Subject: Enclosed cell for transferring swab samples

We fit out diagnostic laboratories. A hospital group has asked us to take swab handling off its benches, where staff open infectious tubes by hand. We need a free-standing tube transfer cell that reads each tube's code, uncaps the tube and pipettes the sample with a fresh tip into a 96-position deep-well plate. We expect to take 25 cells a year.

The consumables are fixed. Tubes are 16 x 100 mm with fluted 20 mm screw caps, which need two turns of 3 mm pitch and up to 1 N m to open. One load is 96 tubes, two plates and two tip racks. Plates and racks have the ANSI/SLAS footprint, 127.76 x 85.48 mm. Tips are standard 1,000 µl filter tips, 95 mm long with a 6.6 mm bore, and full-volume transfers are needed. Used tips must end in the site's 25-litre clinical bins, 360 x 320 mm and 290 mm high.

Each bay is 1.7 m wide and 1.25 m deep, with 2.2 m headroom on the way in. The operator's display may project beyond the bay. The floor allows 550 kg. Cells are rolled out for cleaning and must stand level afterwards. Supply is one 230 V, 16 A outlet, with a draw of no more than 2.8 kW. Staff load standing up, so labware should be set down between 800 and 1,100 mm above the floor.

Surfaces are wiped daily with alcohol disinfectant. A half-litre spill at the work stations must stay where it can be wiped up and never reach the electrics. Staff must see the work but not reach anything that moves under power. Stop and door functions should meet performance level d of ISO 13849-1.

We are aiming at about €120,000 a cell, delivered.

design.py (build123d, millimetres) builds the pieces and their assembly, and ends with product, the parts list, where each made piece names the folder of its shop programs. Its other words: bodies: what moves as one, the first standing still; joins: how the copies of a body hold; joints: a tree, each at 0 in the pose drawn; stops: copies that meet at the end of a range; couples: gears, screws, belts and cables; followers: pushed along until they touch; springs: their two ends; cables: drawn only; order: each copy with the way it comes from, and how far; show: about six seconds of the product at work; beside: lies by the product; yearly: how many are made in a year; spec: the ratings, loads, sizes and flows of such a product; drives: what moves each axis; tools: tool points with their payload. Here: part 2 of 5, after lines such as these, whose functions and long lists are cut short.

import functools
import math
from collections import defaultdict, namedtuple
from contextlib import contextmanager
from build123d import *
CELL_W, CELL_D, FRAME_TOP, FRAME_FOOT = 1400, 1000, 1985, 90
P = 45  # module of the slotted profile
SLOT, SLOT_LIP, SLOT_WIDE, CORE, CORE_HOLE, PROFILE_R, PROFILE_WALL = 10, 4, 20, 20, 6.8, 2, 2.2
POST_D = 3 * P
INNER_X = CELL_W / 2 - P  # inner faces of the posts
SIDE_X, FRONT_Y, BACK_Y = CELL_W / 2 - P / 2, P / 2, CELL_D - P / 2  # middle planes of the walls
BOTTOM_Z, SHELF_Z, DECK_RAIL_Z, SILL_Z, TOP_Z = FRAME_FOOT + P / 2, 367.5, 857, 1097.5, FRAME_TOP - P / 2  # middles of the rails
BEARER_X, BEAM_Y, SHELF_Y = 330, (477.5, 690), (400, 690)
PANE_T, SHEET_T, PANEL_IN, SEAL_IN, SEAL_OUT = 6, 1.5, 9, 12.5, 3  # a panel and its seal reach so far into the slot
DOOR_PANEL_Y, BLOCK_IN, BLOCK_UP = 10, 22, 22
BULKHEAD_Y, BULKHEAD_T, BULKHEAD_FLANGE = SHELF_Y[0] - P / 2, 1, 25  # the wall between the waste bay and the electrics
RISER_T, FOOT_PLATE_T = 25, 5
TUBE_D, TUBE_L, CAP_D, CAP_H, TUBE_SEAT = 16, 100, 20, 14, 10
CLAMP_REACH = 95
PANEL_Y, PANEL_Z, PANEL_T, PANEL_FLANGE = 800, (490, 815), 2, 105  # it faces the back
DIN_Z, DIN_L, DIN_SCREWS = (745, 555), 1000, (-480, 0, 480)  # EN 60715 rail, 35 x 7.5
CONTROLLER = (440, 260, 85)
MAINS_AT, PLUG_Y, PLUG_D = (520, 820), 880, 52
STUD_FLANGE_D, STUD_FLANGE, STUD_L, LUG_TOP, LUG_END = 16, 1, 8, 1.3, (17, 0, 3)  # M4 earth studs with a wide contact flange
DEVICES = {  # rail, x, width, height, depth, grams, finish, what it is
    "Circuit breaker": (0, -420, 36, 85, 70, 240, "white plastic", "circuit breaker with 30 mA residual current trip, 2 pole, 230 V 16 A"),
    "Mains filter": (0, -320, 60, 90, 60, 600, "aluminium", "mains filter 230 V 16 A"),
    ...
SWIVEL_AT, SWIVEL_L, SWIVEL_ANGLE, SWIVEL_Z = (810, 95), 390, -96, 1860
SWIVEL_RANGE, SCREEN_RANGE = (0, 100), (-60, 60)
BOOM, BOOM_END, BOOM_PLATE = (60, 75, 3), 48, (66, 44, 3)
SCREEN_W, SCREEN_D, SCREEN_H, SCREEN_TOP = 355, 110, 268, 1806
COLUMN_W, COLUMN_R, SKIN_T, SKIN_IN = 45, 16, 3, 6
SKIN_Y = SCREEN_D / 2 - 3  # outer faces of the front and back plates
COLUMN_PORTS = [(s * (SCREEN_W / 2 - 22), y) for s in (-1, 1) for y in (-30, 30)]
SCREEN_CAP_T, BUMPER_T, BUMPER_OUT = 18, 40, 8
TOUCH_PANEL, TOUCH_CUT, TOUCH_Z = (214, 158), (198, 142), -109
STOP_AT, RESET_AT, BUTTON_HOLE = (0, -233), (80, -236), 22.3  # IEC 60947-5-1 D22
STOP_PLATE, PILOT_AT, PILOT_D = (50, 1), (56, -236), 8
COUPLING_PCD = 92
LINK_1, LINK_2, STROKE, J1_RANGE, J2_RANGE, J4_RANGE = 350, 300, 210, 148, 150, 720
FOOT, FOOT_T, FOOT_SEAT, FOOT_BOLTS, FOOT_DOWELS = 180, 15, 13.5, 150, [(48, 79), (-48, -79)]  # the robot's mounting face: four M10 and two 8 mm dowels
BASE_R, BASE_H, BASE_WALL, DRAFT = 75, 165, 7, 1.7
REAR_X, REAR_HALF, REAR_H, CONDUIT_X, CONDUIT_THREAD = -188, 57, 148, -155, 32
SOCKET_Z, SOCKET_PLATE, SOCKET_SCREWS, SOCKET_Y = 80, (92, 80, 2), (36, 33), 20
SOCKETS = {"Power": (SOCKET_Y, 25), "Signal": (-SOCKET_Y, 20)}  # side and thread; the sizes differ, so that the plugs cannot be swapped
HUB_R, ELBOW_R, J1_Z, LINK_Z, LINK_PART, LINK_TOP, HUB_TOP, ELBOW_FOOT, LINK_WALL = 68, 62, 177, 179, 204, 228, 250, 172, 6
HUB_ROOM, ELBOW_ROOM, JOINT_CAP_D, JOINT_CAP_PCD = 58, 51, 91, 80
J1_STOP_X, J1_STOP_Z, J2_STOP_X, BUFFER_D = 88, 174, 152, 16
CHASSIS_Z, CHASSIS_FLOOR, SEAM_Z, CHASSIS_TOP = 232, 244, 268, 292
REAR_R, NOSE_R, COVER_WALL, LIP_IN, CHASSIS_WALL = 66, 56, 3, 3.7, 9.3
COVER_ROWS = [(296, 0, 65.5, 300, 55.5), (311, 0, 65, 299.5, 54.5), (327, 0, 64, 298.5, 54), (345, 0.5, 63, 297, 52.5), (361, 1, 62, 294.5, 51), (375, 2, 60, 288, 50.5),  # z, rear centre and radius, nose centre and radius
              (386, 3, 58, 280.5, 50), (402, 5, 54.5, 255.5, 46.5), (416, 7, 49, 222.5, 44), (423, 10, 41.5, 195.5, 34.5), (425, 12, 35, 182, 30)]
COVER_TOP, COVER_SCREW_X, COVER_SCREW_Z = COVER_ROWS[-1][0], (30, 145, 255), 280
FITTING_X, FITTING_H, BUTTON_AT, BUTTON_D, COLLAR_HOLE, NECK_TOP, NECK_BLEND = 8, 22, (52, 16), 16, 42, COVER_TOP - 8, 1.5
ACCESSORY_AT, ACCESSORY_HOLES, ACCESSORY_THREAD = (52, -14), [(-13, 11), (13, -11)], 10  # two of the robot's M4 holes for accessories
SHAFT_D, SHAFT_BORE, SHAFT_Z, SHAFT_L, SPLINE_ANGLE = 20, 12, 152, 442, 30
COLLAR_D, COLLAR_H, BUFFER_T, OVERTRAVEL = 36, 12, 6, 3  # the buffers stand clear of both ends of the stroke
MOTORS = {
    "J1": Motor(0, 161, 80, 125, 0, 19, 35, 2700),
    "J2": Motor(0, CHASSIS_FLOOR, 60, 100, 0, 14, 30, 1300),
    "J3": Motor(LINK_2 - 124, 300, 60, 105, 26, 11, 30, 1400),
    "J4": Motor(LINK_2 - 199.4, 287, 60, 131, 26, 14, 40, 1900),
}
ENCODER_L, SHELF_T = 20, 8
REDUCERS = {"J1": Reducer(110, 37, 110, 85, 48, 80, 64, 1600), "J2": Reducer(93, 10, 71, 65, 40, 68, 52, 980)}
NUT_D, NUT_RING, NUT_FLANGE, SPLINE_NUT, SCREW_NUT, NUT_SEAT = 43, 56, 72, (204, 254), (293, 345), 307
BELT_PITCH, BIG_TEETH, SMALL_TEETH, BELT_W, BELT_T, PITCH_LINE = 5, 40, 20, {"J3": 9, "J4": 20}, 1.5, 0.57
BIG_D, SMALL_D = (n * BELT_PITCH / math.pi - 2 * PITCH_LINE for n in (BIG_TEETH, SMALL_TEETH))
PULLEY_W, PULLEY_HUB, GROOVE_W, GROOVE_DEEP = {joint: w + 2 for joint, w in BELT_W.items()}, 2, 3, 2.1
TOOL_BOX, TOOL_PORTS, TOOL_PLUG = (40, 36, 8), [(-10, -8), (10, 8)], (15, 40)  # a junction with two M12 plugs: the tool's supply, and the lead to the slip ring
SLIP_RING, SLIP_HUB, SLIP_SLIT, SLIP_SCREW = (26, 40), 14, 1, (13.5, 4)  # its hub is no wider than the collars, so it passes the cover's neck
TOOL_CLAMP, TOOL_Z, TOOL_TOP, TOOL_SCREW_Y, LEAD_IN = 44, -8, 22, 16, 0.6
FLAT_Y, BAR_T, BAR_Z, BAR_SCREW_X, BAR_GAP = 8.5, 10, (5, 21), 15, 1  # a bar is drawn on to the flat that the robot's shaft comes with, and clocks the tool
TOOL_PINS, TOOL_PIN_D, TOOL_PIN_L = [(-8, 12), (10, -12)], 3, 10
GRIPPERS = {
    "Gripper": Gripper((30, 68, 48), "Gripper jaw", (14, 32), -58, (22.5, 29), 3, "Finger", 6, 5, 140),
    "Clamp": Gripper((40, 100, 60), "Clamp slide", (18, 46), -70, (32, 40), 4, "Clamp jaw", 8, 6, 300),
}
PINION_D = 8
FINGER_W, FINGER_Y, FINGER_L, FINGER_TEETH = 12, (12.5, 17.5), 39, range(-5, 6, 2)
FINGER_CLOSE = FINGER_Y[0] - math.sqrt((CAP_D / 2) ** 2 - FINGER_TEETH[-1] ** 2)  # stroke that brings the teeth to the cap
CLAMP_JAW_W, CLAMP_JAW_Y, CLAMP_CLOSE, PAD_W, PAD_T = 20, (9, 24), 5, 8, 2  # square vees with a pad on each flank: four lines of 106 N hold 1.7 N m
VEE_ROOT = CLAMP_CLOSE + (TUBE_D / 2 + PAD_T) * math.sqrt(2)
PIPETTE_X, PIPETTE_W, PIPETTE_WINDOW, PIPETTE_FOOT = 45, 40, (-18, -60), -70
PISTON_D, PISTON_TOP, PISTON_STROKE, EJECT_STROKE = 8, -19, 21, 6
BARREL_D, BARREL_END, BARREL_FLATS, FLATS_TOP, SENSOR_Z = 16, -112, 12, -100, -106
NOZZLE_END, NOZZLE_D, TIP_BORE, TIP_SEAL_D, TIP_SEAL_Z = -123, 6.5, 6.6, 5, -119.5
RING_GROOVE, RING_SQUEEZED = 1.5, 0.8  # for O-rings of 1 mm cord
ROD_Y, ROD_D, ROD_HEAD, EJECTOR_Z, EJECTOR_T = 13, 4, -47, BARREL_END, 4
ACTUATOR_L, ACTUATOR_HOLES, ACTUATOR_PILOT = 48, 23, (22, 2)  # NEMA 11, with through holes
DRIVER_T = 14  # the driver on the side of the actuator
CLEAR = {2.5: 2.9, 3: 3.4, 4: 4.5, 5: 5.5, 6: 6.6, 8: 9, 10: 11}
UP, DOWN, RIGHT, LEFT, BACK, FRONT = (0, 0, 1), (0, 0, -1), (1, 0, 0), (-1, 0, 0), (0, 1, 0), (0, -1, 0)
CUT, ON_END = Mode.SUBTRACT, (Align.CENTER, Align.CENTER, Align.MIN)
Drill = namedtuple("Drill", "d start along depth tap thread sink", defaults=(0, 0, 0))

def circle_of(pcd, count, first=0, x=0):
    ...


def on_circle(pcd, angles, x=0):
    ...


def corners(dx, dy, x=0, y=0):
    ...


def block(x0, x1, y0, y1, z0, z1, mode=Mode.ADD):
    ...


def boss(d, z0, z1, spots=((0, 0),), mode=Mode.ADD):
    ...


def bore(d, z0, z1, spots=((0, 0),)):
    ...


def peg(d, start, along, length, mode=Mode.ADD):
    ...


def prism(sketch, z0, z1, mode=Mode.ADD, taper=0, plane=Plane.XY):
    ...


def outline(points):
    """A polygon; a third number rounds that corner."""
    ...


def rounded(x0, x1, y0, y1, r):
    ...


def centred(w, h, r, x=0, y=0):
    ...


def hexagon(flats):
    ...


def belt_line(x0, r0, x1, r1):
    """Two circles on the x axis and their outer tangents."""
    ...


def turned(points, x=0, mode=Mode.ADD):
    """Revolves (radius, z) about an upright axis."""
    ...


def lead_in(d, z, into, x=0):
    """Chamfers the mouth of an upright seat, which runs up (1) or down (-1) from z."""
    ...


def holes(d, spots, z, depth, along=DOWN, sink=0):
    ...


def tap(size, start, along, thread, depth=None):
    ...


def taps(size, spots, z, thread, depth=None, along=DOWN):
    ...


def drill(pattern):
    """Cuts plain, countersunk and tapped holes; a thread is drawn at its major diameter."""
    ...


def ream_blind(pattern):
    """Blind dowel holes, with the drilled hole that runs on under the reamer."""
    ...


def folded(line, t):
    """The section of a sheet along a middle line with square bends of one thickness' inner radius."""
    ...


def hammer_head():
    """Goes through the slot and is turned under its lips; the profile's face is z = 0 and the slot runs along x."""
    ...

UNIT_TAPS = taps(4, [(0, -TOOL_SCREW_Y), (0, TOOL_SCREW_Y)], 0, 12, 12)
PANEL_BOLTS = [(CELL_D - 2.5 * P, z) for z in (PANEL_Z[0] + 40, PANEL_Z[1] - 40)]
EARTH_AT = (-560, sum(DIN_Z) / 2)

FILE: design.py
def make_electrical_panel():
    x, t = INNER_X - PANEL_T / 2, PANEL_T
    with BuildPart() as part:
        prism(folded([(-x, -PANEL_FLANGE), (-x, t / 2), (x, t / 2), (x, -PANEL_FLANGE)], t), *PANEL_Z)
        drill([Drill(CLEAR[6], (s * INNER_X, PANEL_Y - y, z), (-s, 0, 0), t) for s in (-1, 1) for y, z in PANEL_BOLTS]
              + [Drill(5.4, (a, 0, z), BACK, t) for a, z in [(a, z) for a in DIN_SCREWS for z in DIN_Z] + [EARTH_AT]])
    return part.part


def make_earth_washer():
    with BuildPart() as part:
        boss(8, 0, 0.5)
        bore(4.3, 0, 0.5)
        bore(1, 0, 0.5, circle_of(8, 10))
    return part.part


def make_earth_lug():
    with BuildPart() as part:
        prism(belt_line(0, 4, 10, 2), 0.5, LUG_TOP)
        peg(5, LUG_END, LEFT, 9)
        bore(4.3, 0, 2)
    return part.part


def make_earth_stud():
    with BuildPart() as part:
        boss(STUD_FLANGE_D, 0, STUD_FLANGE)
        boss(4, 0, STUD_L)
    return part.part


def make_earth_terminal():
    with BuildPart() as part:
        hammer_head()
        boss(SLOT - 0.4, -1, 0)
        boss(STUD_FLANGE_D, 0, STUD_FLANGE)
        boss(4, 0, STUD_L)
    return part.part


def make_earth_nut():
    with BuildPart() as part:
        prism(hexagon(7), 0, 3.2)
        bore(4, 0, 3.2)
    return part.part


def make_din_rail():
    with BuildPart() as part:
        half = [(13.5, 0), (13.5, 6.5), (17.5, 6.5), (17.5, 7.5), (12.5, 7.5), (12.5, 1)]
        prism(outline(half + [(-y, z) for y, z in half[::-1]]), -DIN_L / 2, DIN_L / 2, plane=Plane.YZ)
        bore(CLEAR[4], 0, 1, [(x, 0) for x in DIN_SCREWS])
    return part.part


def make_device(name):
    """A module that clips on the rail, with a step for its terminals above and below."""
    w, h, d = DEVICES[name][2:5]
    half = [(17.5, 7.5), (17.5, 6.5), (15.5, 6.5), (15.5, 3), (h / 2, 3), (h / 2, d - 14), (h / 2 - 12, d - 14), (h / 2 - 12, d, 2)]
    with BuildPart() as part:
        prism(outline(half + [(-p[0], *p[1:]) for p in half[::-1]]), -w / 2, w / 2, plane=Plane.YZ)
    return part.part


CONTROLLER_BOLTS = corners(CONTROLLER[0] / 2 - 30, (SHELF_Y[1] - SHELF_Y[0]) / 2)


def make_controller():
    w, d, h = CONTROLLER
    with BuildPart() as part:
        prism(centred(w, d, 4), 0, h)
        prism(centred(w - 20, d + 54, 4), 0, 3)
        bore(CLEAR[6], 0, 3, CONTROLLER_BOLTS)
        with Locations((-110, -d / 2, h / 2)), GridLocations(14, 0, 12, 1):
            Box(6, 4, 55, mode=CUT)  # air grille
    return part.part


def make_gland(size, hole, high, long=9):
    with BuildPart() as part:
        turned([(hole / 2, -long), (size / 2, -long), (size / 2, 0), (size / 2 + 2, 0), (size / 2 + 2, high, 3), (hole / 2, high)])
        prism(hexagon(size + 5), 0, 4)
        bore(hole, -long, high)
    return part.part


def make_main_switch():
    """It stands behind the bulkhead, whose back is z = 0, and reaches through it."""
    with BuildPart() as part:
        prism(centred(54, 64, 4), 0, -60)
        boss(22, 0, 10)
    return part.part


def make_main_switch_handle():
    with BuildPart() as part:
        prism(centred(64, 64, 6), BULKHEAD_T, 7)
        boss(56, 7, 20)
        prism(centred(14, 56, 5), 20, 38)
        peg(8, (-10, 16, 29), RIGHT, 20, CUT)  # for a padlock
        bore(22, 0, 12)
    return part.part


def make_mains_plug():
    """IEC 60309, 16 A; the cable enters at z = 0."""
    with BuildPart() as part:
        turned([(0, 0), (14, 0), (18, 25), (PLUG_D / 2, 40), (PLUG_D / 2, 90), (21.75, 90), (21.75, 126), (19, 126), (19, 92), (0, 92)])
        boss(5, 92, 124, circle_of(17.5, 3))
    return part.part


def make_lock_nut(size):
    with BuildPart() as part:
        prism(hexagon(size + 5), 0, 4)
        bore(size, 0, 4)
    return part.part


# ================================================================ screen
def stop_lug(r, z0, z1, angle):
    boss(6, z0, z1, on_circle(2 * r, [angle]))


def stop_groove(r, z0, z1, first, last):
    """A groove in which a lug of 6 mm swings from first to last."""
    with BuildSketch(mode=Mode.PRIVATE) as s:
        SlotArc(Edge.make_three_point_arc(*on_circle(2 * r, [first, (first + last) / 2, last])), 6.02)
    prism(s.sketch, z0, z1, CUT)


SWIVEL_BOLTS = [(y - SWIVEL_AT[1], z) for y, z in ((P / 2, -18), (P / 2, -78), (2.5 * P, -78))]


def make_wall_joint():
    x = CELL_W / 2 - SWIVEL_AT[0]
    with BuildPart() as part:
        prism(rounded(5 - SWIVEL_AT[1], POST_D - 5 - SWIVEL_AT[1], -92, 0, 8), x, x + 10, plane=Plane.YZ)
        prism(outline([(x + 10, -56), (0, -40), (0, 30), (x + 10, 2)]), -63, 0)
        turned([(0, -63), (42, -63, 6), (42, 0), (25, 0), (25, 8), (29, 8), (29, 13), (0, 13)])
        stop_lug(35, 0, 5, 0)
        bore(34, -63, 13)
        drill([Drill(CLEAR[8], (x, y, z), RIGHT, 10) for y, z in SWIVEL_BOLTS])
    return part.part


BOOM_SCREWS, SPIGOT_END = (BOOM_END + 22, BOOM_END + 48), BOOM_END + 58


def spigot_taps(s):
    return taps(6, [(s * x, 0) for x in BOOM_SCREWS], BOOM[2], 14, 14, UP)


def boom_spigot(s):
    """Enters the boom's end and is screwed to its floor; the boom runs along s * x."""
    w, h, t = BOOM
    prism(centred(w - 2 * t - 0.4, h - 2 * t - 0.4, 4, y=h / 2 - 0.2), s * BOOM_END, s * SPIGOT_END, plane=Plane.YZ)
    prism(centred(34, 40, 8, y=h / 2 + 8), -s * 17, s * SPIGOT_END, CUT, plane=Plane.YZ)
    drill(spigot_taps(s))


def make_wall_knuckle():
    with BuildPart() as part:
        prism(outline([(-42, -42, 41), (BOOM_END, -42, 6), (BOOM_END, 42, 6), (-42, 42, 41)]), 0, BOOM[1] + 4)
        fillet(part.faces().sort_by(Axis.Z)[-1].edges(), 4)
        turned([(0, 0), (25.05, 0), (25.05, 7.9), (29.2, 7.9), (29.2, 13.2), (17, 13.2), (17, 45), (0, 45)], mode=CUT)
        stop_groove(35, 0, 6, -SWIVEL_ANGLE - SWIVEL_RANGE[1], -SWIVEL_ANGLE - SWIVEL_RANGE[0])
        boom_spigot(1)
    return part.part


BOOM_HOLES = [Drill(CLEAR[6], (x, 0, 0), UP, BOOM[2]) for end in BOOM_SCREWS for x in (end, SWIVEL_L - end)]


def make_boom():
    w, h, t = BOOM
    with BuildPart() as part:
        prism(centred(w, h, 5, y=h / 2) - centred(w - 2 * t, h - 2 * t, 2, y=h / 2), BOOM_END, SWIVEL_L - BOOM_END, plane=Plane.YZ)
        drill(BOOM_HOLES)
    return part.part


BOOM_PLATE_X = sum(BOOM_SCREWS) / 2


def make_boom_plate():
    """An oval plate under the two screws at each end of the boom."""
    length, width, t = BOOM_PLATE
    with BuildPart() as part:
        with BuildSketch():
            SlotOverall(length, width)
        extrude(amount=t)
        bore(CLEAR[6], 0, t, [(x - BOOM_PLATE_X, 0) for x in BOOM_SCREWS])
    return part.part


NECK_Z, COUPLING_Z = -14, SCREEN_TOP + SCREEN_CAP_T - SWIVEL_Z


def make_boom_elbow():
    with BuildPart() as part:
        prism(outline([(-BOOM_END, -44, 6), (44, -44, 24), (44, 44, 24), (-BOOM_END, 44, 6)]), -4, BOOM[1] + 4)
        fillet(part.faces().sort_by(Axis.Z)[-1].edges(), 4)
        boss(84, NECK_Z, -4)
        turned([(0, NECK_Z), (25.05, NECK_Z), (25.05, NECK_Z + 7.9), (29.2, NECK_Z + 7.9), (29.2, NECK_Z + 13.2), (17, NECK_Z + 13.2), (17, 45), (0, 45)], mode=CUT)
        stop_groove(35, NECK_Z, NECK_Z + 6, *(a - SWIVEL_ANGLE for a in SCREEN_RANGE))
        boom_spigot(-1)
    return part.part


COUPLING_TAPS = taps(5, circle_of(COUPLING_PCD, 4, 45), COUPLING_Z, 11, 11, UP)


def make_screen_coupling():
    with BuildPart() as part:
        turned([(17, COUPLING_Z), (62, COUPLING_Z), (62, COUPLING_Z + 8, 3), (42, NECK_Z - 6), (42, NECK_Z), (25, NECK_Z), (25, NECK_Z + 8), (29, NECK_Z + 8), (29, NECK_Z + 13), (17, NECK_Z + 13)])
        stop_lug(35, NECK_Z, NECK_Z + 5, 0)
        drill(COUPLING_TAPS)
    return part.part


def column_section():
    """The housing's right side, with a groove for each plate and two screw ports."""
    x0, x1, y, g = SCREEN_W / 2 - COLUMN_W, SCREEN_W / 2, SCREEN_D / 2, SKIN_Y - SKIN_T
    px, py = COLUMN_PORTS[-1]
    half = [(x1, y, COLUMN_R), (x0, y), (x0, SKIN_Y + 0.15), (x0 + SKIN_IN + 0.3, SKIN_Y + 0.15), (x0 + SKIN_IN + 0.3, g - 0.15), (x0, g - 0.15), (x0, g - 3), (x0 + 10, g - 3), (x0 + 10, y - 4),
            (x1 - 4, y - 4, COLUMN_R - 4), (x1 - 4, py + 2), (px + 5, py + 2), (px + 5, py + 5.5, 2), (px - 5.5, py + 5.5, 3), (px - 5.5, py - 5.5, 3), (px + 5, py - 5.5, 2), (px + 5, py - 2), (x1 - 4, py - 2)]
    return outline(half + [(p[0], -p[1], *p[2:]) for p in half[::-1]]) - [Face(Wire.make_circle(2.1, Plane((*p, 0)))) for p in COLUMN_PORTS[2:]]


COLUMN_TAPS = taps(5, COLUMN_PORTS[2:], 0, 18, 22) + taps(5, COLUMN_PORTS[2:], -SCREEN_H, 18, 22, UP)


def make_screen_column():
    with BuildPart() as part:
        prism(column_section(), -SCREEN_H, 0)
        drill(COLUMN_TAPS)
    return part.part


def make_screen_plate(front):
    with BuildPart() as part:
        prism(centred(SCREEN_W - 2 * (COLUMN_W - SKIN_IN), SCREEN_H - 0.6, 1, y=-SCREEN_H / 2 - 0.3), -SKIN_T, 0)
        if front:
            prism(centred(*TOUCH_CUT, 2, y=TOUCH_Z), -SKIN_T, 0, CUT)
            bore(BUTTON_HOLE, -SKIN_T, 0, [STOP_AT, RESET_AT])
            bore(PILOT_D + 0.2, -SKIN_T, 0, [PILOT_AT])
    return part.part


SCREEN_CAP_HOLES = (holes(CLEAR[5], COLUMN_PORTS + circle_of(COUPLING_PCD, 4, 45), SCREEN_CAP_T, SCREEN_CAP_T) + holes(10, COLUMN_PORTS, SCREEN_CAP_T, 6, sink=10.8) + holes(24, [(0, 0)], SCREEN_CAP_T, SCREEN_CAP_T))
BUMPER_HOLES = holes(CLEAR[5], COLUMN_PORTS, -BUMPER_T, BUMPER_T, UP) + holes(10, COLUMN_PORTS, -BUMPER_T, BUMPER_T - 12, UP)


def screen_outline(out):
    return centred(SCREEN_W + 2 * out, SCREEN_D + 2 * out, COLUMN_R + out)


def make_screen_cap():
    with BuildPart() as part:
        prism(screen_outline(1), 0, SCREEN_CAP_T)
        fillet(part.faces().sort_by(Axis.Z)[-1].edges(), 4)
        drill(SCREEN_CAP_HOLES)
    return part.part


def make_screen_bumper():
    with BuildPart() as part:
        prism(screen_outline(BUMPER_OUT), -BUMPER_T, 0)
        fillet(part.faces().sort_by(Axis.Z)[0].edges(), 8)
        drill(BUMPER_HOLES)
    return part.part


TOUCH_TAPS = taps(4, corners(TOUCH_CUT[0] / 2 - 14, TOUCH_CUT[1] / 2 - 14), -30, 8, 8, UP)


def make_touch_panel():
    with BuildPart() as part:
        prism(centred(*TOUCH_PANEL, 4), 0, 6)
        chamfer(part.faces().sort_by(Axis.Z)[-1].edges(), 1.5)
        prism(centred(TOUCH_CUT[0] - 1, TOUCH_CUT[1] - 1, 3), 0, -30)
        block(-77, 77, -33, 53, 4, 6, CUT)
        drill(TOUCH_TAPS)
    return part.part


def make_display():
    with BuildPart() as part:
        block(-77, 77, -33, 53, 4, 5.5)
    return part.part


def make_touch_clamp():
    """The frame that draws the panel against the front plate."""
    with BuildPart() as part:
        prism(centred(TOUCH_CUT[0] + 8, TOUCH_CUT[1] + 8, 4), -SKIN_T, -32)
        prism(centred(TOUCH_CUT[0] + 2, TOUCH_CUT[1] + 2, 2), -SKIN_T, -30, CUT)
        prism(centred(TOUCH_CUT[0] - 50, TOUCH_CUT[1] - 16, 4), -30, -32, CUT)
        bore(CLEAR[4], -32, -30, [h.start[:2] for h in TOUCH_TAPS])
    return part.part


def make_button(size, head):
    """A panel button with a threaded barrel; the panel's face is z = 0."""
    with BuildPart() as part:  # its head is pressed in, but is drawn in one with the barrel
        turned([(0, -2 * size + 8), (size / 2 - 1.5, -2 * size + 8), (size / 2 - 1.5, -10), (size / 2, -10), (size / 2, 0), *head, (0, head[-1][1])])
    return part.part


def make_stop_plate():
    d, t = STOP_PLATE
    with BuildPart() as part:
        boss(d, 0, t)
        bore(BUTTON_HOLE, 0, t)
    return part.part


def make_pilot_lamp():
    r = PILOT_D / 2
    with BuildPart() as part:
        turned([(0, -16), (r - 1, -16), (r - 1, -10), (r, -10), (r, 0), (r + 1, 0), (r + 1, 2), (r - 1, 2), (r - 1, 4, 1.5), (0, 4)])
    return part.part


STOP_HEAD = [(15, 0), (15, 8), (11, 8), (11, 16), (20, 18), (20, 26, 4), (8, 30)]
RESET_HEAD = [(14.5, 0), (14.5, 9, 1.5), (11.5, 9), (11.5, 11)]
RELEASE_HEAD = [(10, 0), (10, 3, 1), (7, 3), (7, 5)]


# ================================================================ bought SCARA robot
LEAN = math.tan(math.radians(DRAFT))
J1_OUT, J2_OUT = J1_Z + REDUCERS["J1"].length, CHASSIS_Z - REDUCERS["J2"].length
SOCKET_X = REAR_X - SOCKET_PLATE[2]


def screw_heads(size, seats):
    """The heads of the robot's own screws, in one with the piece that they hold."""
    _, _, d, dome = HEADS[size]
    with BuildPart(mode=Mode.PRIVATE) as head:
        turned([(0, -0.5), (d / 2, -0.5), (d / 2, 0.2 * dome), (d * 0.4, 0.7 * dome), (d * 0.27, dome), (0, dome)])
        prism(hexagon(0.62 * size), dome, dome - 0.36 * size, CUT)
    add([head.part.moved(Location(Plane(p, z_dir=out))) for p, out in seats])


def foot_outline():
    f, r = FOOT / 2, REAR_HALF + 15
    return outline([(f, f, 12), (-f, f, 12), (-f, r, 4), (REAR_X, r, 5), (REAR_X, -r, 5), (-f, -r, 4), (-f, -f, 12), (f, -f, 12)])


def make_arm_base():
    inner, roof = BASE_R - BASE_WALL, MOTORS["J1"].face
    with BuildPart() as part:
        prism(rounded(REAR_X - 6, 0, -REAR_HALF, REAR_HALF, 10), 0, REAR_H, taper=DRAFT)
        fillet(part.faces().sort_by(Axis.Z)[-1].edges(), 5)
        block(REAR_X - 10, REAR_X, -FOOT, FOOT, 0, REAR_H, CUT)
        turned([(0, 0), (BASE_R + 5, 0), (BASE_R + 5, FOOT_T), (BASE_R - FOOT_T * LEAN, FOOT_T, 4), (BASE_R - BASE_H * LEAN, BASE_H), (HUB_R, BASE_H), (HUB_R, J1_Z), (0, J1_Z)])
        prism(rounded(-J1_STOP_X - 10, -40, -35, 35, 5), REAR_H - 2, BASE_H, taper=DRAFT)  # J1's buffer meets this pad
        prism(foot_outline(), -FOOT_PLATE_T, FOOT_T)
        boss(46, REAR_H - 2, REAR_H + 1, [(CONDUIT_X, 0)])
        prism(centred(*SOCKET_PLATE[:2], 5, y=SOCKET_Z), SOCKET_X, REAR_X, plane=Plane.YZ)
        screw_heads(4, [((SOCKET_X, y, z), LEFT) for y, z in corners(*SOCKET_SCREWS, y=SOCKET_Z)])
        prism(rounded(REAR_X + BASE_WALL, -10, BASE_WALL - REAR_HALF, REAR_HALF - BASE_WALL, 10), 0, REAR_H - 9, CUT, DRAFT)
        turned([(0, 0), (inner, 0), (inner - roof * LEAN, roof), (20, roof), (20, J1_Z), (0, J1_Z)], mode=CUT)
        bore(CONDUIT_THREAD, REAR_H - 10, REAR_H + 1, [(CONDUIT_X, 0)])
        for y, size in SOCKETS.values():
            peg(size, (SOCKET_X, y, SOCKET_Z), RIGHT, 20, CUT)
        bore(20, FOOT_SEAT, FOOT_T + 1, corners(FOOT_BOLTS / 2, FOOT_BOLTS / 2))
        bore(CLEAR[10], -FOOT_PLATE_T, FOOT_T, corners(FOOT_BOLTS / 2, FOOT_BOLTS / 2))
        bore(9, -FOOT_PLATE_T, 0, FOOT_DOWELS)
        bore(8, 0, FOOT_T, FOOT_DOWELS)
    return part.part


def make_arm_socket(kind):
    r = SOCKETS[kind][1] / 2
    with BuildPart() as part:
        turned([(0, -9), (r, -9), (r, 0), (r + 3.5, 0), (r + 3.5, 3), (r - 1.5, 3), (r - 1.5, 16), (0, 16)])
        block(-1.5, 1.5, r - 2.5, r - 0.5, 3, 16)  # key
    return part.part


def make_arm_plug(kind):
    r = SOCKETS[kind][1] / 2
    with BuildPart() as part:
        turned([(r - 1.5, 4), (r + 2.5, 4), (r + 2.5, 24), (r + 0.5, 26), (r + 0.5, 42), (r - 3.5, 52), (0, 52), (0, 16), (r - 1.5, 16)])
        block(-1.6, 1.6, r - 2.5, r - 0.4, 4, 16, CUT)
    return part.part


def first_link_back():
    """The upper half of the link, which sweeps up to the hub."""
    with BuildPart() as part:
        prism(belt_line(0, HUB_R, LINK_1, ELBOW_R), LINK_PART, HUB_TOP + 5, taper=DRAFT)
        side = outline([(-100, LINK_PART), (500, LINK_PART), (500, LINK_TOP), (104, LINK_TOP, 50), (62, HUB_TOP, 36), (-100, HUB_TOP)])
        prism(side, -100, 100, Mode.INTERSECT, plane=Plane.XZ)
        fillet([e for e in part.edges() if e.bounding_box().min.Z > LINK_TOP - 1 and e.bounding_box().size.X > 1], 7)
    return part.part


def make_first_link():
    cap, wide = JOINT_CAP_D / 2, ELBOW_R - LINK_WALL - 1
    with BuildPart() as part:
        prism(belt_line(0, HUB_R, LINK_1, ELBOW_R), LINK_PART, LINK_Z, taper=DRAFT)
        fillet(part.faces().sort_by(Axis.Z)[0].edges(), 4)
        turned([(0, LINK_Z + 2), (ELBOW_R - 4.5, LINK_Z + 2), (ELBOW_R - 4.5, LINK_Z), (ELBOW_R - 8.4, LINK_Z, 3), (ELBOW_R - 9.5, ELBOW_FOOT, 3), (0, ELBOW_FOOT)], LINK_1)
        turned([(0, LINK_Z + 2), (16, LINK_Z + 2), (16, LINK_Z), (12.4, LINK_Z, 3), (12, J1_STOP_Z, 1.5), (0, J1_STOP_Z)], J1_STOP_X)  # boss for J1's buffer
        add(first_link_back())
        prism(rounded(10, LINK_1 - ELBOW_ROOM + 10, -wide, wide, 20), LINK_Z + LINK_WALL, LINK_TOP - LINK_WALL, CUT)
        bore(2 * HUB_ROOM, LINK_Z, J1_OUT)
        bore(2 * ELBOW_ROOM, J2_OUT, LINK_TOP, [(LINK_1, 0)])
        for x, z, out in ((0, HUB_TOP, UP), (LINK_1, ELBOW_FOOT, DOWN)):  # seam and screws of the cap over each joint
            turned([(cap, z - 1), (cap + 0.5, z - 1), (cap + 0.5, z + 1), (cap, z + 1)], x, CUT)
            screw_heads(3, [((*p, z), out) for p in circle_of(JOINT_CAP_PCD, 3, x=x)])
    return part.part


def make_stop_buffer(high):
    with BuildPart() as part:
        turned([(0, 0), (BUFFER_D / 2, 0), (BUFFER_D / 2, high, 2), (0, high)])
        prism(hexagon(5), high, high - 5, CUT)
    return part.part


def chassis_outline(inset=0):
    return belt_line(0, REAR_R - inset, LINK_2, NOSE_R - inset)


def flank(x, side):
    """A point on the second link's straight side, and the way out of it."""
    s = (REAR_R - NOSE_R) / LINK_2
    c = math.sqrt(1 - s * s)
    return (x + (REAR_R - s * x) * s, side * (REAR_R - s * x) * c, COVER_SCREW_Z), (s, side * c, 0)


def make_chassis():
    shelves = [(m.x, m.size, m.face - SHELF_T, m.face, 40) for m in (MOTORS["J3"], MOTORS["J4"])] + [(LINK_2, 2 * NOSE_R, CHASSIS_TOP, NUT_SEAT, NUT_RING)]  # middle, length, foot, top, hole
    with BuildPart() as part:
        prism(chassis_outline(), CHASSIS_Z, SEAM_Z)
        fillet(part.faces().sort_by(Axis.Z)[0].edges(), 5)
        prism(chassis_outline(LIP_IN), SEAM_Z, CHASSIS_TOP)
        prism(chassis_outline(CHASSIS_WALL), CHASSIS_FLOOR, CHASSIS_TOP, CUT)
        for x, length, foot, top, hole in shelves:
            prism(chassis_outline(2 * COVER_WALL) & centred(length, 3 * REAR_R, 1, x), foot, top)
            bore(hole, foot, top, [(x, 0)])
        bore(40, CHASSIS_Z, CHASSIS_FLOOR)
        bore(NUT_RING, CHASSIS_Z, CHASSIS_FLOOR, [(LINK_2, 0)])
    return part.part


def cover_loft(wall):
    """The cover's outside, or its inside: a drafted skirt, and a dome through the rows."""
    skirt, _, top_r, _, _ = COVER_ROWS[0]
    sections = [belt_line(a, ra - wall, b, rb - wall).outer_wire().moved(Location((0, 0, z - wall * (z > 380)))) for z, a, ra, b, rb in COVER_ROWS]
    with BuildPart(mode=Mode.PRIVATE) as part:
        prism(chassis_outline(wall), SEAM_Z, skirt, taper=math.degrees(math.atan2(REAR_R - top_r, skirt - SEAM_Z)))
        add(Solid.make_loft(sections))
    return part.part


ACCESSORY_SEATS = [(ACCESSORY_AT[0] + x, ACCESSORY_AT[1] + y) for x, y in ACCESSORY_HOLES]
ACCESSORY_TAPS = taps(4, ACCESSORY_SEATS, COVER_TOP, ACCESSORY_THREAD, ACCESSORY_THREAD)


def make_arm_cover():
    neck = COLLAR_HOLE / 2
    with BuildPart() as part:
        add(cover_loft(0))
        turned([(0, 345), (neck + 4.2, 345), (neck + 3.2, NECK_TOP, 1.5), (0, NECK_TOP)], LINK_2)  # neck round the shaft
        fillet(part.edges(Select.LAST).filter_by(GeomType.BSPLINE).filter_by(lambda e: math.hypot(e.center().X - LINK_2, e.center().Y) < neck + 5), NECK_BLEND)
        add(cover_loft(COVER_WALL), mode=CUT)
        bore(COLLAR_HOLE, 340, NECK_TOP, [(LINK_2, 0)])
        screw_heads(4, [flank(x, side) for x in COVER_SCREW_X for side in (-1, 1)])
        for d, spot in ((CONDUIT_THREAD, (FITTING_X, 0)), (BUTTON_D, BUTTON_AT)):
            bore(d, COVER_TOP - COVER_WALL - 1, COVER_TOP, [spot])
        boss(10, COVER_TOP - ACCESSORY_THREAD - 3, COVER_TOP - 1, ACCESSORY_SEATS)
        drill(ACCESSORY_TAPS)
    return part.part


BUFFER_Z = (SPLINE_NUT[0] - OVERTRAVEL, SCREW_NUT[1] + STROKE + OVERTRAVEL)  # faces of the lower and the upper buffer


def make_shaft():
    """Hollow, with a flat for the tool, as the robot comes; the cell's builder cuts nothing on it."""
    r = SHAFT_D / 2
    with BuildPart() as part:
        turned([(SHAFT_BORE / 2, 0), (r - 0.6, 0), (r, 0.6), (r, SHAFT_L - 0.6), (r - 0.6, SHAFT_L), (SHAFT_BORE / 2, SHAFT_L)])
        bore(3, 0, SHAFT_L, circle_of(SHAFT_D, 3, SPLINE_ANGLE))
        block(-r, r, FLAT_Y, r + 1, BAR_Z[0] - 0.5, BAR_Z[1] + 0.5, CUT)
    return part.part


def make_stop_collar():
    with BuildPart() as part:
        turned([(SHAFT_D / 2, BUFFER_T), (COLLAR_D / 2, BUFFER_T), (COLLAR_D / 2, BUFFER_T + COLLAR_H, 1), (SHAFT_D / 2, BUFFER_T + COLLAR_H)])
    return part.part


def make_collar_buffer():
    with BuildPart() as part:
        boss(COLLAR_D - 4, 0, BUFFER_T)
        bore(SHAFT_D + 1, 0, BUFFER_T)
    return part.part


def rotor_room(joint, gap):
    """The rotor's outline, grown by gap; the flange's face is z = 0 and the shaft points up."""
    m = MOTORS[joint]
    end, core, r = ENCODER_L + m.brake - m.length, m.size * 0.28 + 8 * gap, m.shaft / 2 + gap
    front = -12 - 24 * (joint == "J4")
    return [(0, 6 - m.length - gap), (r, 6 - m.length - gap), (r, end + 6 - gap), (core, end + 6 - gap), (core, front + gap), (r, front + gap)]


def make_motor_stator(joint):
    m = MOTORS[joint]
    with BuildPart() as part:
        prism(centred(m.size, m.size, 5), 0, ENCODER_L + m.brake - m.length)
        turned(rotor_room(joint, 0.04) + [(m.shaft / 2 + 0.04, 1), (0, 1)], mode=CUT)
    return part.part


def make_motor_rotor(joint):
    m = MOTORS[joint]
    with BuildPart() as part:
        turned(rotor_room(joint, 0) + [(m.shaft / 2, m.shaft_l), (0, m.shaft_l)])
    return part.part


def make_encoder(joint):
    m = MOTORS[joint]
    with BuildPart() as part:
        turned([(0, -m.length), (m.size / 2 - 4, -m.length, 4), (m.size / 2 - 4, ENCODER_L - m.length), (0, ENCODER_L - m.length)])
        bore(m.shaft + 1, 5 - m.length, 0)
    return part.part


def make_brake(joint):
    m = MOTORS[joint]
    with BuildPart() as part:
        prism(centred(m.size, m.size, 5), ENCODER_L - m.length, ENCODER_L + m.brake - m.length)
        bore(m.shaft + 1, -m.length, 0)
    return part.part


def make_reducer_housing(joint):
    """Circular spline and the bearing's outer ring; it seats on z = 0."""
    g = REDUCERS[joint]
    r, top, race, ring = g.cup / 2, g.length - 11, g.length - 18, g.race / 2 - 3.5
    outside = [(g.flange / 2, g.flange_t)] + [(g.body / 2, g.flange_t), (g.body / 2, top)] * (g.body < g.flange)
    with BuildPart() as part:
        turned([(r, 0), (g.flange / 2, 0), *outside, (ring, top), (ring, race + 3.5), (g.race / 2, race), (ring, race - 3.5), (ring, 13), (r, 13)])
    return part.part


def make_flexspline(joint):
    """The flexspline's cup with the bearing's inner ring and the output flange."""
    g = REDUCERS[joint]
    r, top, race, ring = g.cup / 2, g.length - 10.5, g.length - 18, g.race / 2 - 3.54
    with BuildPart() as part:
        turned([(r - 1.2, 1), (r - 0.3, 1), (r - 0.3, race - 6), (ring, race - 6), (ring, race - 3.5), (ring + 3.5, race), (ring, race + 3.5), (ring, top), (g.output / 2, top),
                (g.output / 2, g.length), (0, g.length), (0, race), (r - 1.2, race)])
    return part.part


def make_wave_generator(joint):
    with BuildPart() as part:
        boss(REDUCERS[joint].cup - 2.6, 2, 11)
        bore(MOTORS[joint].shaft, 2, 11)
    return part.part


NUTS = {"Spline": (*SPLINE_NUT, CHASSIS_FLOOR - 30, CHASSIS_FLOOR), "Screw": (*SCREW_NUT, NUT_SEAT - 8, NUT_SEAT)}  # ends of the nut, foot of its bearing, seat of the flange


def nut_skin(kind, gap):
    """The nut's outside, with the two rows of its angular contact bearing."""
    r, foot = NUT_D / 2 + gap, NUTS[kind][2]
    return [p for z in (foot + 8, foot + 28) for p in ((r, z - 3), (r + 3, z), (r, z + 3))]

def make_nut_bearing(kind):
    _, _, foot, seat = NUTS[kind]
    r, ring = NUT_D / 2 + 0.04, NUT_RING / 2 - 0.01
    top = [(NUT_FLANGE / 2, seat + 6)] + ([(ring, seat + 6), (ring, foot + 36)] if kind == "Screw" else [])
    with BuildPart() as part:
        turned([(r, foot), (ring - 0.6, foot), (ring, foot + 0.6), (ring, seat), (NUT_FLANGE / 2, seat), *top, (r, foot + 36), *nut_skin(kind, 0.04)[::-1]])
    return part.part


def make_nut(kind):
    low, high, _, _ = NUTS[kind]
    r, hole = NUT_D / 2, SHAFT_D / 2 + 0.03
    with BuildPart() as part:
        turned([(hole, low), (r - 0.5, low), (r, low + 0.5), *nut_skin(kind, 0), (r, high - 0.5), (r - 0.5, high), (hole, high)])
        if kind == "Spline":
            boss(2.94, low, high, circle_of(SHAFT_D, 3, SPLINE_ANGLE))  # rows of balls
    return part.part


def toothed_rim(d, count, w):
    with BuildSketch(mode=Mode.PRIVATE) as s:
        Circle(d / 2)
        with PolarLocations(d / 2 - GROOVE_DEEP + 3, count):
            SlotOverall(6, GROOVE_W, mode=CUT)
    prism(s.sketch, -w, w)


def make_nut_pulley(joint):
    """The belt's middle is z = 0; the hub is below, against the nut."""
    w = PULLEY_W[joint] / 2
    with BuildPart() as part:
        toothed_rim(BIG_D, BIG_TEETH, w)
        boss(NUT_D, -w - PULLEY_HUB, -w)
        bore(SHAFT_D + 2, -w - PULLEY_HUB, w)
    return part.part


def make_motor_pulley(joint):
    w = PULLEY_W[joint] / 2
    with BuildPart() as part:
        toothed_rim(SMALL_D, SMALL_TEETH, w)
        boss(SMALL_D + 5, -w - 1, -w)
        boss(SMALL_D + 5, w, w + 1)
        bore(MOTORS[joint].shaft, -w - 1, w + 1)
    return part.part


def make_belt(joint):
    x = MOTORS[joint].x
    with BuildPart() as part:
        prism(belt_line(x, SMALL_D / 2 + BELT_T, LINK_2, BIG_D / 2 + BELT_T) - belt_line(x, SMALL_D / 2, LINK_2, BIG_D / 2), -BELT_W[joint] / 2, BELT_W[joint] / 2)
    return part.part


# ================================================================ the cell's own fittings on a robot
def make_tool_junction():
    (w, d, t), (plug_d, plug_l) = TOOL_BOX, TOOL_PLUG
    with BuildPart() as part:  # its two keyed plugs are drawn in one with their sockets
        prism(centred(w, d, 4), 0, t)
        boss(plug_d, t, plug_l, TOOL_PORTS)
        bore(CLEAR[4], 0, t, ACCESSORY_HOLES)
    return part.part


def slip_ring_spindle(gap):
    return [(6 + gap, 14 - gap), (8 + gap, 14 - gap), (8 + gap, SLIP_RING[1] - 8 + gap), (0, SLIP_RING[1] - 8 + gap)]


SLIP_SCREW_HEAD = (*SLIP_SCREW, -SLIP_HUB / 2)
SLIP_TAP = [tap(3, (SLIP_SCREW[0], -SLIP_SLIT / 2, -SLIP_HUB / 2), FRONT, 11, 11)]


def make_slip_ring_rotor():
    """Its slit hub is clamped on the top of the robot's shaft, which is z = 0."""
    r, hub = SHAFT_D / 2, COLLAR_D / 2
    with BuildPart() as part:
        turned([(0, 0), (r, 0), (r, LEAD_IN - SLIP_HUB), (r + LEAD_IN, -SLIP_HUB), (hub, -SLIP_HUB), (hub, 5, 1), (6, 5), *slip_ring_spindle(0)])
        block(0, hub, -SLIP_SLIT / 2, SLIP_SLIT / 2, -SLIP_HUB, 0, CUT)
        block(0, hub, -hub, hub, -SLIP_SLIT, 0, CUT)
        drill(SLIP_TAP + [Drill(CLEAR[3], SLIP_SCREW_HEAD, FRONT, SLIP_SCREW[1]), Drill(6.5, SLIP_SCREW_HEAD, BACK, hub)])
    return part.part


def make_slip_ring_case():
    d, top = SLIP_RING
    with BuildPart() as part:
        turned([(0, top + 8), (6.5, top + 8), (6.5, top), (d / 2, top, 2), (d / 2, 6), (6.04, 6), *slip_ring_spindle(0.04)])
    return part.part


# ================================================================ tools
TOOL_SCREWS = [(0, -TOOL_SCREW_Y), (0, TOOL_SCREW_Y)]
BAR_SCREWS = [(s * BAR_SCREW_X, sum(BAR_Z) / 2) for s in (-1, 1)]
BAR_HOLES, BAR_TAPS = [Drill(CLEAR[5], (x, FLAT_Y + BAR_T, z), FRONT, BAR_T) for x, z in BAR_SCREWS], [tap(5, (x, FLAT_Y - BAR_GAP, z), FRONT, 12) for x, z in BAR_SCREWS]
TOOL_CLAMP_HOLES = holes(CLEAR[4], TOOL_SCREWS, TOOL_TOP, TOOL_TOP - TOOL_Z) + holes(SHAFT_BORE, [(0, 0)], TOOL_TOP, TOOL_TOP - TOOL_Z)
TOOL_PIN_SEATS, TOOL_PIN_FIT = holes(TOOL_PIN_D, TOOL_PINS, TOOL_Z, TOOL_PIN_L / 2, UP), TOOL_PIN_D + 0.05


def tool_clamp_step():
    return rounded(-TOOL_CLAMP / 2 - 8, TOOL_CLAMP / 2 + 8, FLAT_Y - BAR_GAP, TOOL_CLAMP / 2 + 10, 6.5)


def make_tool_clamp():
    """One solid body carries the tool; the bar draws the shaft into its seat."""
    with BuildPart() as part:
        prism(centred(TOOL_CLAMP, TOOL_CLAMP, 1.5), TOOL_Z, TOOL_TOP)
        bore(SHAFT_D, 0, TOOL_TOP)
        lead_in(SHAFT_D, TOOL_TOP, -1)
        prism(tool_clamp_step(), 0, TOOL_TOP, CUT)
        drill(TOOL_CLAMP_HOLES + BAR_TAPS)
        ream_blind(TOOL_PIN_SEATS)
    return part.part


def make_clamp_bar():
    with BuildPart() as part:
        block(-TOOL_CLAMP / 2, TOOL_CLAMP / 2, FLAT_Y, FLAT_Y + BAR_T, *BAR_Z)
        drill(BAR_HOLES)
    return part.part


def pinion_outline(kind, gap):
    """The gripper motor's rotor, with the pinion that lies between the racks."""
    foot, r = 3.05 - GRIPPERS[kind].size[2] - gap, PINION_D / 2 + gap
    return [(0, foot), (r, foot), (r, foot + 10), (9 + gap, foot + 10), (9 + gap, gap - 8), (0, gap - 8)]


def make_gripper_rotor(kind):
    with BuildPart() as part:
        turned(pinion_outline(kind, 0))
    return part.part


def make_gripper_body(kind):
    """The mounting face is z = 0; the jaws run along y in a T-slot below."""
    g = GRIPPERS[kind]
    (w, d, h), (inner, outer) = g.size, g.jaw_y
    neck, tee = w / 2 - 8.95, w / 2 - 4.95
    with BuildPart() as part:
        prism(centred(w, d, 3), 0, -h)
        block(-tee, tee, -outer, outer, 3 - h, 10.1 - h, CUT)
        block(-neck, neck, -outer, outer, -h, 3 - h, CUT)
        block(-neck, neck, g.stroke - inner, inner - g.stroke, -h, 3 - h)
        turned(pinion_outline(kind, 0.04), mode=CUT)
        drill(UNIT_TAPS + holes(TOOL_PIN_FIT, TOOL_PINS, 0, TOOL_PIN_L / 2 + 1))
    return part.part


def jaw_taps(kind):
    g = GRIPPERS[kind]
    return taps(g.screw, [(0, y) for y in g.screws], g.jaw_z, 2.5 * g.screw, 2.5 * g.screw, UP)


def make_gripper_jaw(kind):
    g = GRIPPERS[kind]
    neck, tee, h = g.size[0] / 2 - 9, g.size[0] / 2 - 5, g.size[2]
    with BuildPart() as part:
        block(-neck, neck, *g.jaw_y, g.jaw_z, 4 - h)
        block(-tee, tee, *g.jaw_y, 3.05 - h, 10.05 - h)
        block(PINION_D / 2 + 0.05, tee, -3, g.jaw_y[0], 3.05 - h, 10.05 - h)  # rack
        drill(jaw_taps(kind))
    return part.part


def finger_holes(kind):
    g = GRIPPERS[kind]
    return holes(CLEAR[g.screw], [(0, y) for y in g.screws], 0, g.foot)


def finger_side():
    g, (inner, outer) = GRIPPERS["Gripper"], FINGER_Y
    return outline([(inner, 0), (g.jaw_y[1], 0), (g.jaw_y[1], -g.foot), (outer, -g.foot, 2.1), (outer, 4 - FINGER_L), (outer - 1.5, -FINGER_L), (inner, -FINGER_L)])


def finger_grooves():
    """Roots of the square-cornered grooves between the teeth, whose tips bite the cap's flutes."""
    tips = [(x, FINGER_CLOSE + math.sqrt((CAP_D / 2) ** 2 - x * x)) for x in FINGER_TEETH]
    return [((x0 + x1 + y1 - y0) / 2, (y0 + y1 + x1 - x0) / 2) for (x0, y0), (x1, y1) in zip(tips, tips[1:])]


def make_finger():
    with BuildPart() as part:
        prism(finger_side(), -FINGER_W / 2, FINGER_W / 2, plane=Plane.YZ)
        for x, y in finger_grooves():
            prism(outline([(x - 3, y - 3), (x + 3, y - 3), (x, y)]), 0, -FINGER_L, CUT)
        drill(finger_holes("Gripper"))
    return part.part


def clamp_jaw_side():
    g, (inner, outer) = GRIPPERS["Clamp"], CLAMP_JAW_Y
    z, mouth = -CLAMP_REACH - g.jaw_z, VEE_ROOT - inner
    return outline([(inner, 0), (g.jaw_y[1], 0), (g.jaw_y[1], -g.foot), (outer, -g.foot, 3.2), (outer, z - 13, 3.2), (inner, z - 13), (inner, z - mouth), (VEE_ROOT, z, 3.2), (inner, z + mouth)])


def make_clamp_jaw():
    with BuildPart() as part:
        prism(clamp_jaw_side(), -CLAMP_JAW_W / 2, CLAMP_JAW_W / 2, plane=Plane.YZ)
        drill(finger_holes("Clamp"))
    return part.part


def make_jaw_pad():
    with BuildPart() as part:
        prism(centred(CLAMP_JAW_W, PAD_W, 1), 0, PAD_T)
    return part.part


ACTUATOR_SCREWS, ROD_HOLES = corners(ACTUATOR_HOLES / 2, ACTUATOR_HOLES / 2, PIPETTE_X), [(PIPETTE_X, s * ROD_Y) for s in (-1, 1)]
PIPETTE_HOLES = taps(4, TOOL_SCREWS, TOOL_Z, 10, 10) + taps(3, ACTUATOR_SCREWS, TOOL_Z, 10, 10) + holes(12, [(0, 0)], TOOL_Z, 10) + holes(PISTON_D + 0.5, [(PIPETTE_X, 0)], TOOL_Z, 10) + holes(7.5, ROD_HOLES, TOOL_Z, 10)
PIPETTE_PIN_HOLES = holes(TOOL_PIN_FIT, TOOL_PINS, TOOL_Z, 10)
PILOT_ROOM = [v + 0.5 for v in ACTUATOR_PILOT]  # the actuator centres itself on the piston before it is screwed tight
PIPETTE_FOOT_HOLES = holes(ROD_D + 0.1, ROD_HOLES, PIPETTE_FOOT, 10, UP) + [tap(14, (PIPETTE_X, 0, PIPETTE_FOOT), UP, 10, 10)]


def pipette_side():
    x, (top, low) = PIPETTE_X, PIPETTE_WINDOW
    return outline([(-12, TOOL_Z), (x + 16, TOOL_Z), (x + 16, top), (x - 20, top, 5.5), (x - 20, low, 5.5), (x + 10, low), (x + 10, PIPETTE_FOOT), (x - 28, PIPETTE_FOOT, 3), (x - 28, top, 5.5), (-12, top)])


def make_pipette_frame():
    with BuildPart() as part:
        prism(pipette_side(), -PIPETTE_W / 2, PIPETTE_W / 2, plane=Plane.XZ)
        bore(PILOT_ROOM[0], TOOL_Z - PILOT_ROOM[1], TOOL_Z, [(PIPETTE_X, 0)])
        drill(PIPETTE_HOLES + PIPETTE_PIN_HOLES + PIPETTE_FOOT_HOLES)
    return part.part


PISTON_TRAVEL = PISTON_STROKE + EJECT_STROKE


def make_actuator_case():
    with BuildPart() as part:
        prism(centred(28, 28, 3), TOOL_Z, TOOL_Z + ACTUATOR_L)
        boss(ACTUATOR_PILOT[0], TOOL_Z - ACTUATOR_PILOT[1], TOOL_Z)
        bore(5.06, TOOL_Z - ACTUATOR_PILOT[1], TOOL_Z + 46)
        block(-1.03, 1.03, 0, 3.6, TOOL_Z + 3, TOOL_Z + 46, CUT)  # keeps the rod from turning
        bore(CLEAR[3], TOOL_Z, TOOL_Z + ACTUATOR_L, corners(ACTUATOR_HOLES / 2, ACTUATOR_HOLES / 2))
    return part.part


def make_actuator_driver():
    with BuildPart() as part:
        prism(centred(22, DRIVER_T, 2, y=-14 - DRIVER_T / 2), TOOL_Z + 4, TOOL_Z + ACTUATOR_L)
    return part.part


def make_actuator_rod():
    with BuildPart() as part:
        boss(5, PISTON_TOP, TOOL_Z + 46)
        boss(3, PISTON_TOP - 9, PISTON_TOP)
        block(-1, 1, 0, 3.5, TOOL_Z + 3 + PISTON_TRAVEL, TOOL_Z + 46)
    return part.part


PISTON_HEAD, PISTON_END = ROD_HEAD + 3 + PISTON_STROKE, PIPETTE_FOOT
PISTON_SHAPE = [(0, PISTON_END), (PISTON_D / 2 - 0.6, PISTON_END), (PISTON_D / 2, PISTON_END + 1.5), (PISTON_D / 2, PISTON_HEAD), (0, PISTON_HEAD)]
PISTON_TAP = [tap(3, (0, 0, PISTON_HEAD), DOWN, 6.5, 8.5)]
PISTON_HOLE = [Drill(2, (PISTON_D / 2, 0, PISTON_HEAD - 11), LEFT, PISTON_D)]  # for a tommy bar; it stays above the seal
SEAL_Z = PIPETTE_WINDOW[1] - 4
BORE_END, AIR_WAY = PISTON_END - PISTON_TRAVEL - 1, 2.5
BARREL_SHAPE = [(AIR_WAY / 2, NOZZLE_END), (NOZZLE_D / 2 - 0.7, NOZZLE_END), (NOZZLE_D / 2, NOZZLE_END + 1.5), (NOZZLE_D / 2, BARREL_END), (BARREL_D / 2 - 0.5, BARREL_END), (BARREL_D / 2, BARREL_END + 0.5), (BARREL_D / 2, PIPETTE_FOOT),
                (6.3, PIPETTE_FOOT), (6.3, PIPETTE_FOOT + 2), (7, PIPETTE_FOOT + 2), (7, PIPETTE_WINDOW[1] - 0.7), (6.3, PIPETTE_WINDOW[1]), (PISTON_D / 2 + 0.05, PIPETTE_WINDOW[1]), (PISTON_D / 2 + 0.05, SEAL_Z + RING_GROOVE / 2),
                (PISTON_D / 2 + 0.85, SEAL_Z + RING_GROOVE / 2), (PISTON_D / 2 + 0.85, SEAL_Z - RING_GROOVE / 2), (PISTON_D / 2 + 0.05, SEAL_Z - RING_GROOVE / 2), (PISTON_D / 2 + 0.05, BORE_END),
                (PISTON_D / 2 - 0.05, BORE_END), (PISTON_D / 2 - 0.05, BORE_END - 1), (AIR_WAY / 2, BORE_END - 1)]
SENSOR_PORT = [tap(5, (BARREL_FLATS / 2, 0, SENSOR_Z), LEFT, 5.3, 7.7)]


def make_piston():
    with BuildPart() as part:
        turned(PISTON_SHAPE)
        drill(PISTON_TAP + PISTON_HOLE)
    return part.part


def make_piston_bar():
    with BuildPart() as part:
        prism(centred(12, 2 * ROD_Y + 8, 3), PISTON_HEAD, PISTON_TOP)
        bore(CLEAR[3], PISTON_HEAD, PISTON_TOP)
    return part.part


def make_barrel():
    with BuildPart() as part:
        turned(BARREL_SHAPE)
        turned([(r, TIP_SEAL_Z + s * RING_GROOVE / 2) for r, s in ((TIP_SEAL_D / 2, -1), (NOZZLE_D, -1), (NOZZLE_D, 1), (TIP_SEAL_D / 2, 1))], mode=CUT)
        for s in (-1, 1):  # flats for the spanner and the sensor's seal
            block(s * BARREL_FLATS / 2, s * BARREL_D, -BARREL_D, BARREL_D, BARREL_END, FLATS_TOP, CUT)
        drill(SENSOR_PORT)
    return part.part


def make_pressure_sensor():
    with BuildPart() as part:
        turned([(0, -4), (2.5, -4), (2.5, RING_SQUEEZED), (3.8, RING_SQUEEZED), (3.8, 0), (5, 0), (5, 16, 1), (0, 16)])
        prism(centred(12, 12, 1) - hexagon(8), 9, 16, CUT)
    return part.part


def make_ejector_rod():
    with BuildPart() as part:
        turned([(0, EJECTOR_Z - EJECTOR_T), (1.5, EJECTOR_Z - EJECTOR_T), (1.5, EJECTOR_Z), (ROD_D / 2, EJECTOR_Z), (ROD_D / 2, ROD_HEAD), (3.5, ROD_HEAD), (3.5, ROD_HEAD + 3), (0, ROD_HEAD + 3)])
        prism(hexagon(2.5), ROD_HEAD + 3, ROD_HEAD + 1, CUT)
    return part.part


EJECTOR_TAPS = taps(3, [(0, -ROD_Y), (0, ROD_Y)], EJECTOR_Z, EJECTOR_T, EJECTOR_T)


def make_ejector_plate(tapped=True):
    with BuildPart() as part:
        prism(centred(14, 2 * ROD_Y + 10, 5), EJECTOR_Z, EJECTOR_Z - EJECTOR_T)
        bore(NOZZLE_D + 0.6, EJECTOR_Z, EJECTOR_Z - EJECTOR_T)
        if tapped:
            drill(EJECTOR_TAPS)
    return part.part


SPRING = {"wire": 0.5, "outer": 5.6, "active_coils": 8, "free_length": 18, "fitted_length": ROD_HEAD - PIPETTE_WINDOW[1], "ends": "closed"}


def make_ejector_spring():
    with BuildPart() as part:
        boss(SPRING["outer"], 0, SPRING["fitted_length"])
        bore(SPRING["outer"] - 2 * SPRING["wire"], 0, SPRING["fitted_length"])
    return part.part


# ================================================================ standard parts
HEADS = {2.5: (4.5, 2, 0, 0), 3: (5.5, 2.5, 5.7, 1.65), 4: (7, 3, 7.6, 2.2), 5: (8.5, 4, 9.5, 2.75), 6: (10, 5, 10.5, 3.3), 8: (13, 6, 14, 4.4), 10: (16, 8, 17.5, 5.5)}  # cap head, key, button head and its height


def make_screw(kind):
    standard, size = kind.split()
    d, length = map(float, size[1:].split("x"))
    cap, key, button, dome = HEADS[d]
    r, tip = d / 2, [(0, -length), (d / 2 - 0.1 * d, -length), (d / 2, 0.1 * d - length)]
    head, top = {"ISO4762": ([(r, 0), (cap / 2, 0), (cap / 2, 0.9 * d), (cap / 2 - 0.1 * d, d)], d),
                 "ISO7380": ([(r, 0), (button / 2, 0), (button / 2, 0.2 * dome), (button * 0.4, 0.7 * dome), (button * 0.27, dome)], dome),
                 "ISO10642": ([(r, -0.62 * d), (1.12 * d, 0)], 0)}[standard]
    with BuildPart() as part:
        turned(tip + head + [(0, top)])
        prism(hexagon(key if standard == "ISO4762" else 0.62 * d), top, top - 0.36 * d, CUT)
    return part.part


def make_o_ring(hole, cord):
    with BuildPart() as part:
        Torus((hole + cord) / 2, cord / 2)
    return part.part


def make_dowel(d, length):
    r, c = d / 2, min(d / 10, 0.6)
    with BuildPart() as part:
        turned([(0, 0), (r - c, 0), (r, c), (r, length - c), (r - c, length), (0, length)])
    return part.part


def make_clinch_nut():
    with BuildPart() as part:
        turned([(2, -0.9), (2.7, -0.9), (2.7, 0), (3.95, 0), (3.95, 2), (2, 2)])
    return part.part


# ================================================================ places and order of assembly
places, bodies, joins, order, cables = defaultdict(list), defaultdict(list), [], [], []
joints, stops, couples, drives, followers, springs, tools = [], [], [], [], [], [], []
step_lists = [order]


def at(point, up=UP, x=None):
    return Location(Plane(point, x_dir=x, z_dir=up))


def xyz(v):
    return [round(c, 4) for c in v]


def point(frame, p=(0, 0, 0)):
    return xyz((frame * Pos(*p)).position)


def way(frame, d=UP):
    return xyz((frame * Pos(*d)).position - frame.position)


def place(piece, *locations, on="frame"):
    """Notes copies of a piece, and gives their names."""
    names = [f"{piece}-{len(places[piece]) + k + 1}" for k in range(len(locations))]
    places[piece] += locations
    bodies[on] += names
    return names


def fit(names, side=UP, travel=100, **more):
    step_lists[-1].append({"put": names, **(more if "path" in more or "in_place" in more else {"from": list(side), "travel": travel, **more})})
    return names


def put(piece, *locations, on="frame", side=UP, travel=100, **more):
    return fit(place(piece, *locations, on=on), side, travel, **more)


@contextmanager
def built_aside(name, side=UP, travel=100, **more):
    steps = []
    step_lists[-1].append({"group": name, "steps": steps})
    step_lists.append(steps)
    yield
    step_lists.pop()
    fit(["@" + name], side, travel, **more)


def screw_name(kind):
    standard, size = kind.split()
    return {"ISO4762": "Cap screw", "ISO7380": "Button screw", "ISO10642": "Countersunk screw"}[standard] + " " + size


def fasten(kind, *heads, on="frame", sunk=0, **more):
    """Screws, each driven along its own axis."""
    screw_kinds.add(kind)
    sides = defaultdict(list)
    for head in heads:
        sides[tuple(way(head))].append(head)
    return [n for side, group in sides.items() for n in put(screw_name(kind), *group, on=on, side=side, travel=float(kind.split("x")[1]) + 15 + sunk, **more)]


screw_kinds = set()


def spots(frame, points, z, flip=False):
    return [frame * Pos(x, y, z) * Rot(180 * flip, 0, 0) for x, y in points]


def twist_in(piece, face, on="frame"):
    """A hammer head goes through the slot and takes a quarter turn."""
    return put(piece, face, on=on, side=way(face), travel=20, turn={"at": point(face), "axis": way(face), "angle": 90})


def slot_nuts(size, faces, on="frame"):
    for face in faces:
        twist_in(f"Slot nut M{size}", face, on)


def frame_bolts(*cores, kind="ISO4762 M8x55", **more):
    """cores: the middle of the core that the head bears on, and the side it comes from."""
    fasten(kind, *[at(p, side) * Pos(0, 0, CORE / 2) for p, side in cores], **more)


EARTH_SEATS = {  # each sheet that sits in rubber or on plastic has its own stud, and so has the frame; the lug points along x
    **{(name, s): at((s * (SIDE_X - SHEET_T / 2), 660, z), (-s, 0, 0), BACK) for name, z in (("Plinth panel", 240), ("Side panel", 450)) for s in (-1, 1)},
    **{("Fan panel", s): at((s * 560, CELL_D, 220), FRONT, UP) for s in (-1, 1)},
    **{("Door panel", s): at((s * 560, DOOR_PANEL_Y, 720), BACK, DOWN) for s in (-1, 1)},
    ("Back wall", 0): at((500, BACK_Y - SHEET_T / 2, 1000), FRONT, DOWN),
    ("Bulkhead", 0): at((490, BULKHEAD_Y, 520), BACK, DOWN),
    ("Floor panel", 0): at((-380, 660, BOTTOM_Z + SHEET_T / 2), UP, BACK),
    ("Frame", 0): at((-490, SHELF_Y[1], SHELF_Z - P / 2), DOWN, RIGHT),
}


def earth_lug(seat, on="frame"):
    for piece, z in (("Earth lock washer", 0), ("Earth lug", 0), ("Earth nut", LUG_TOP)):
        put(piece, seat * Pos(0, 0, STUD_FLANGE + z), on=on, side=way(seat), travel=20)


def earth_stud(seat, sheet, on="frame"):
    joins.append([*put("Earth stud", seat, on=on, side=way(seat), travel=20), sheet, "weld"])  # projection-welded through its flange, which leaves the outside flat
    earth_lug(seat, on)
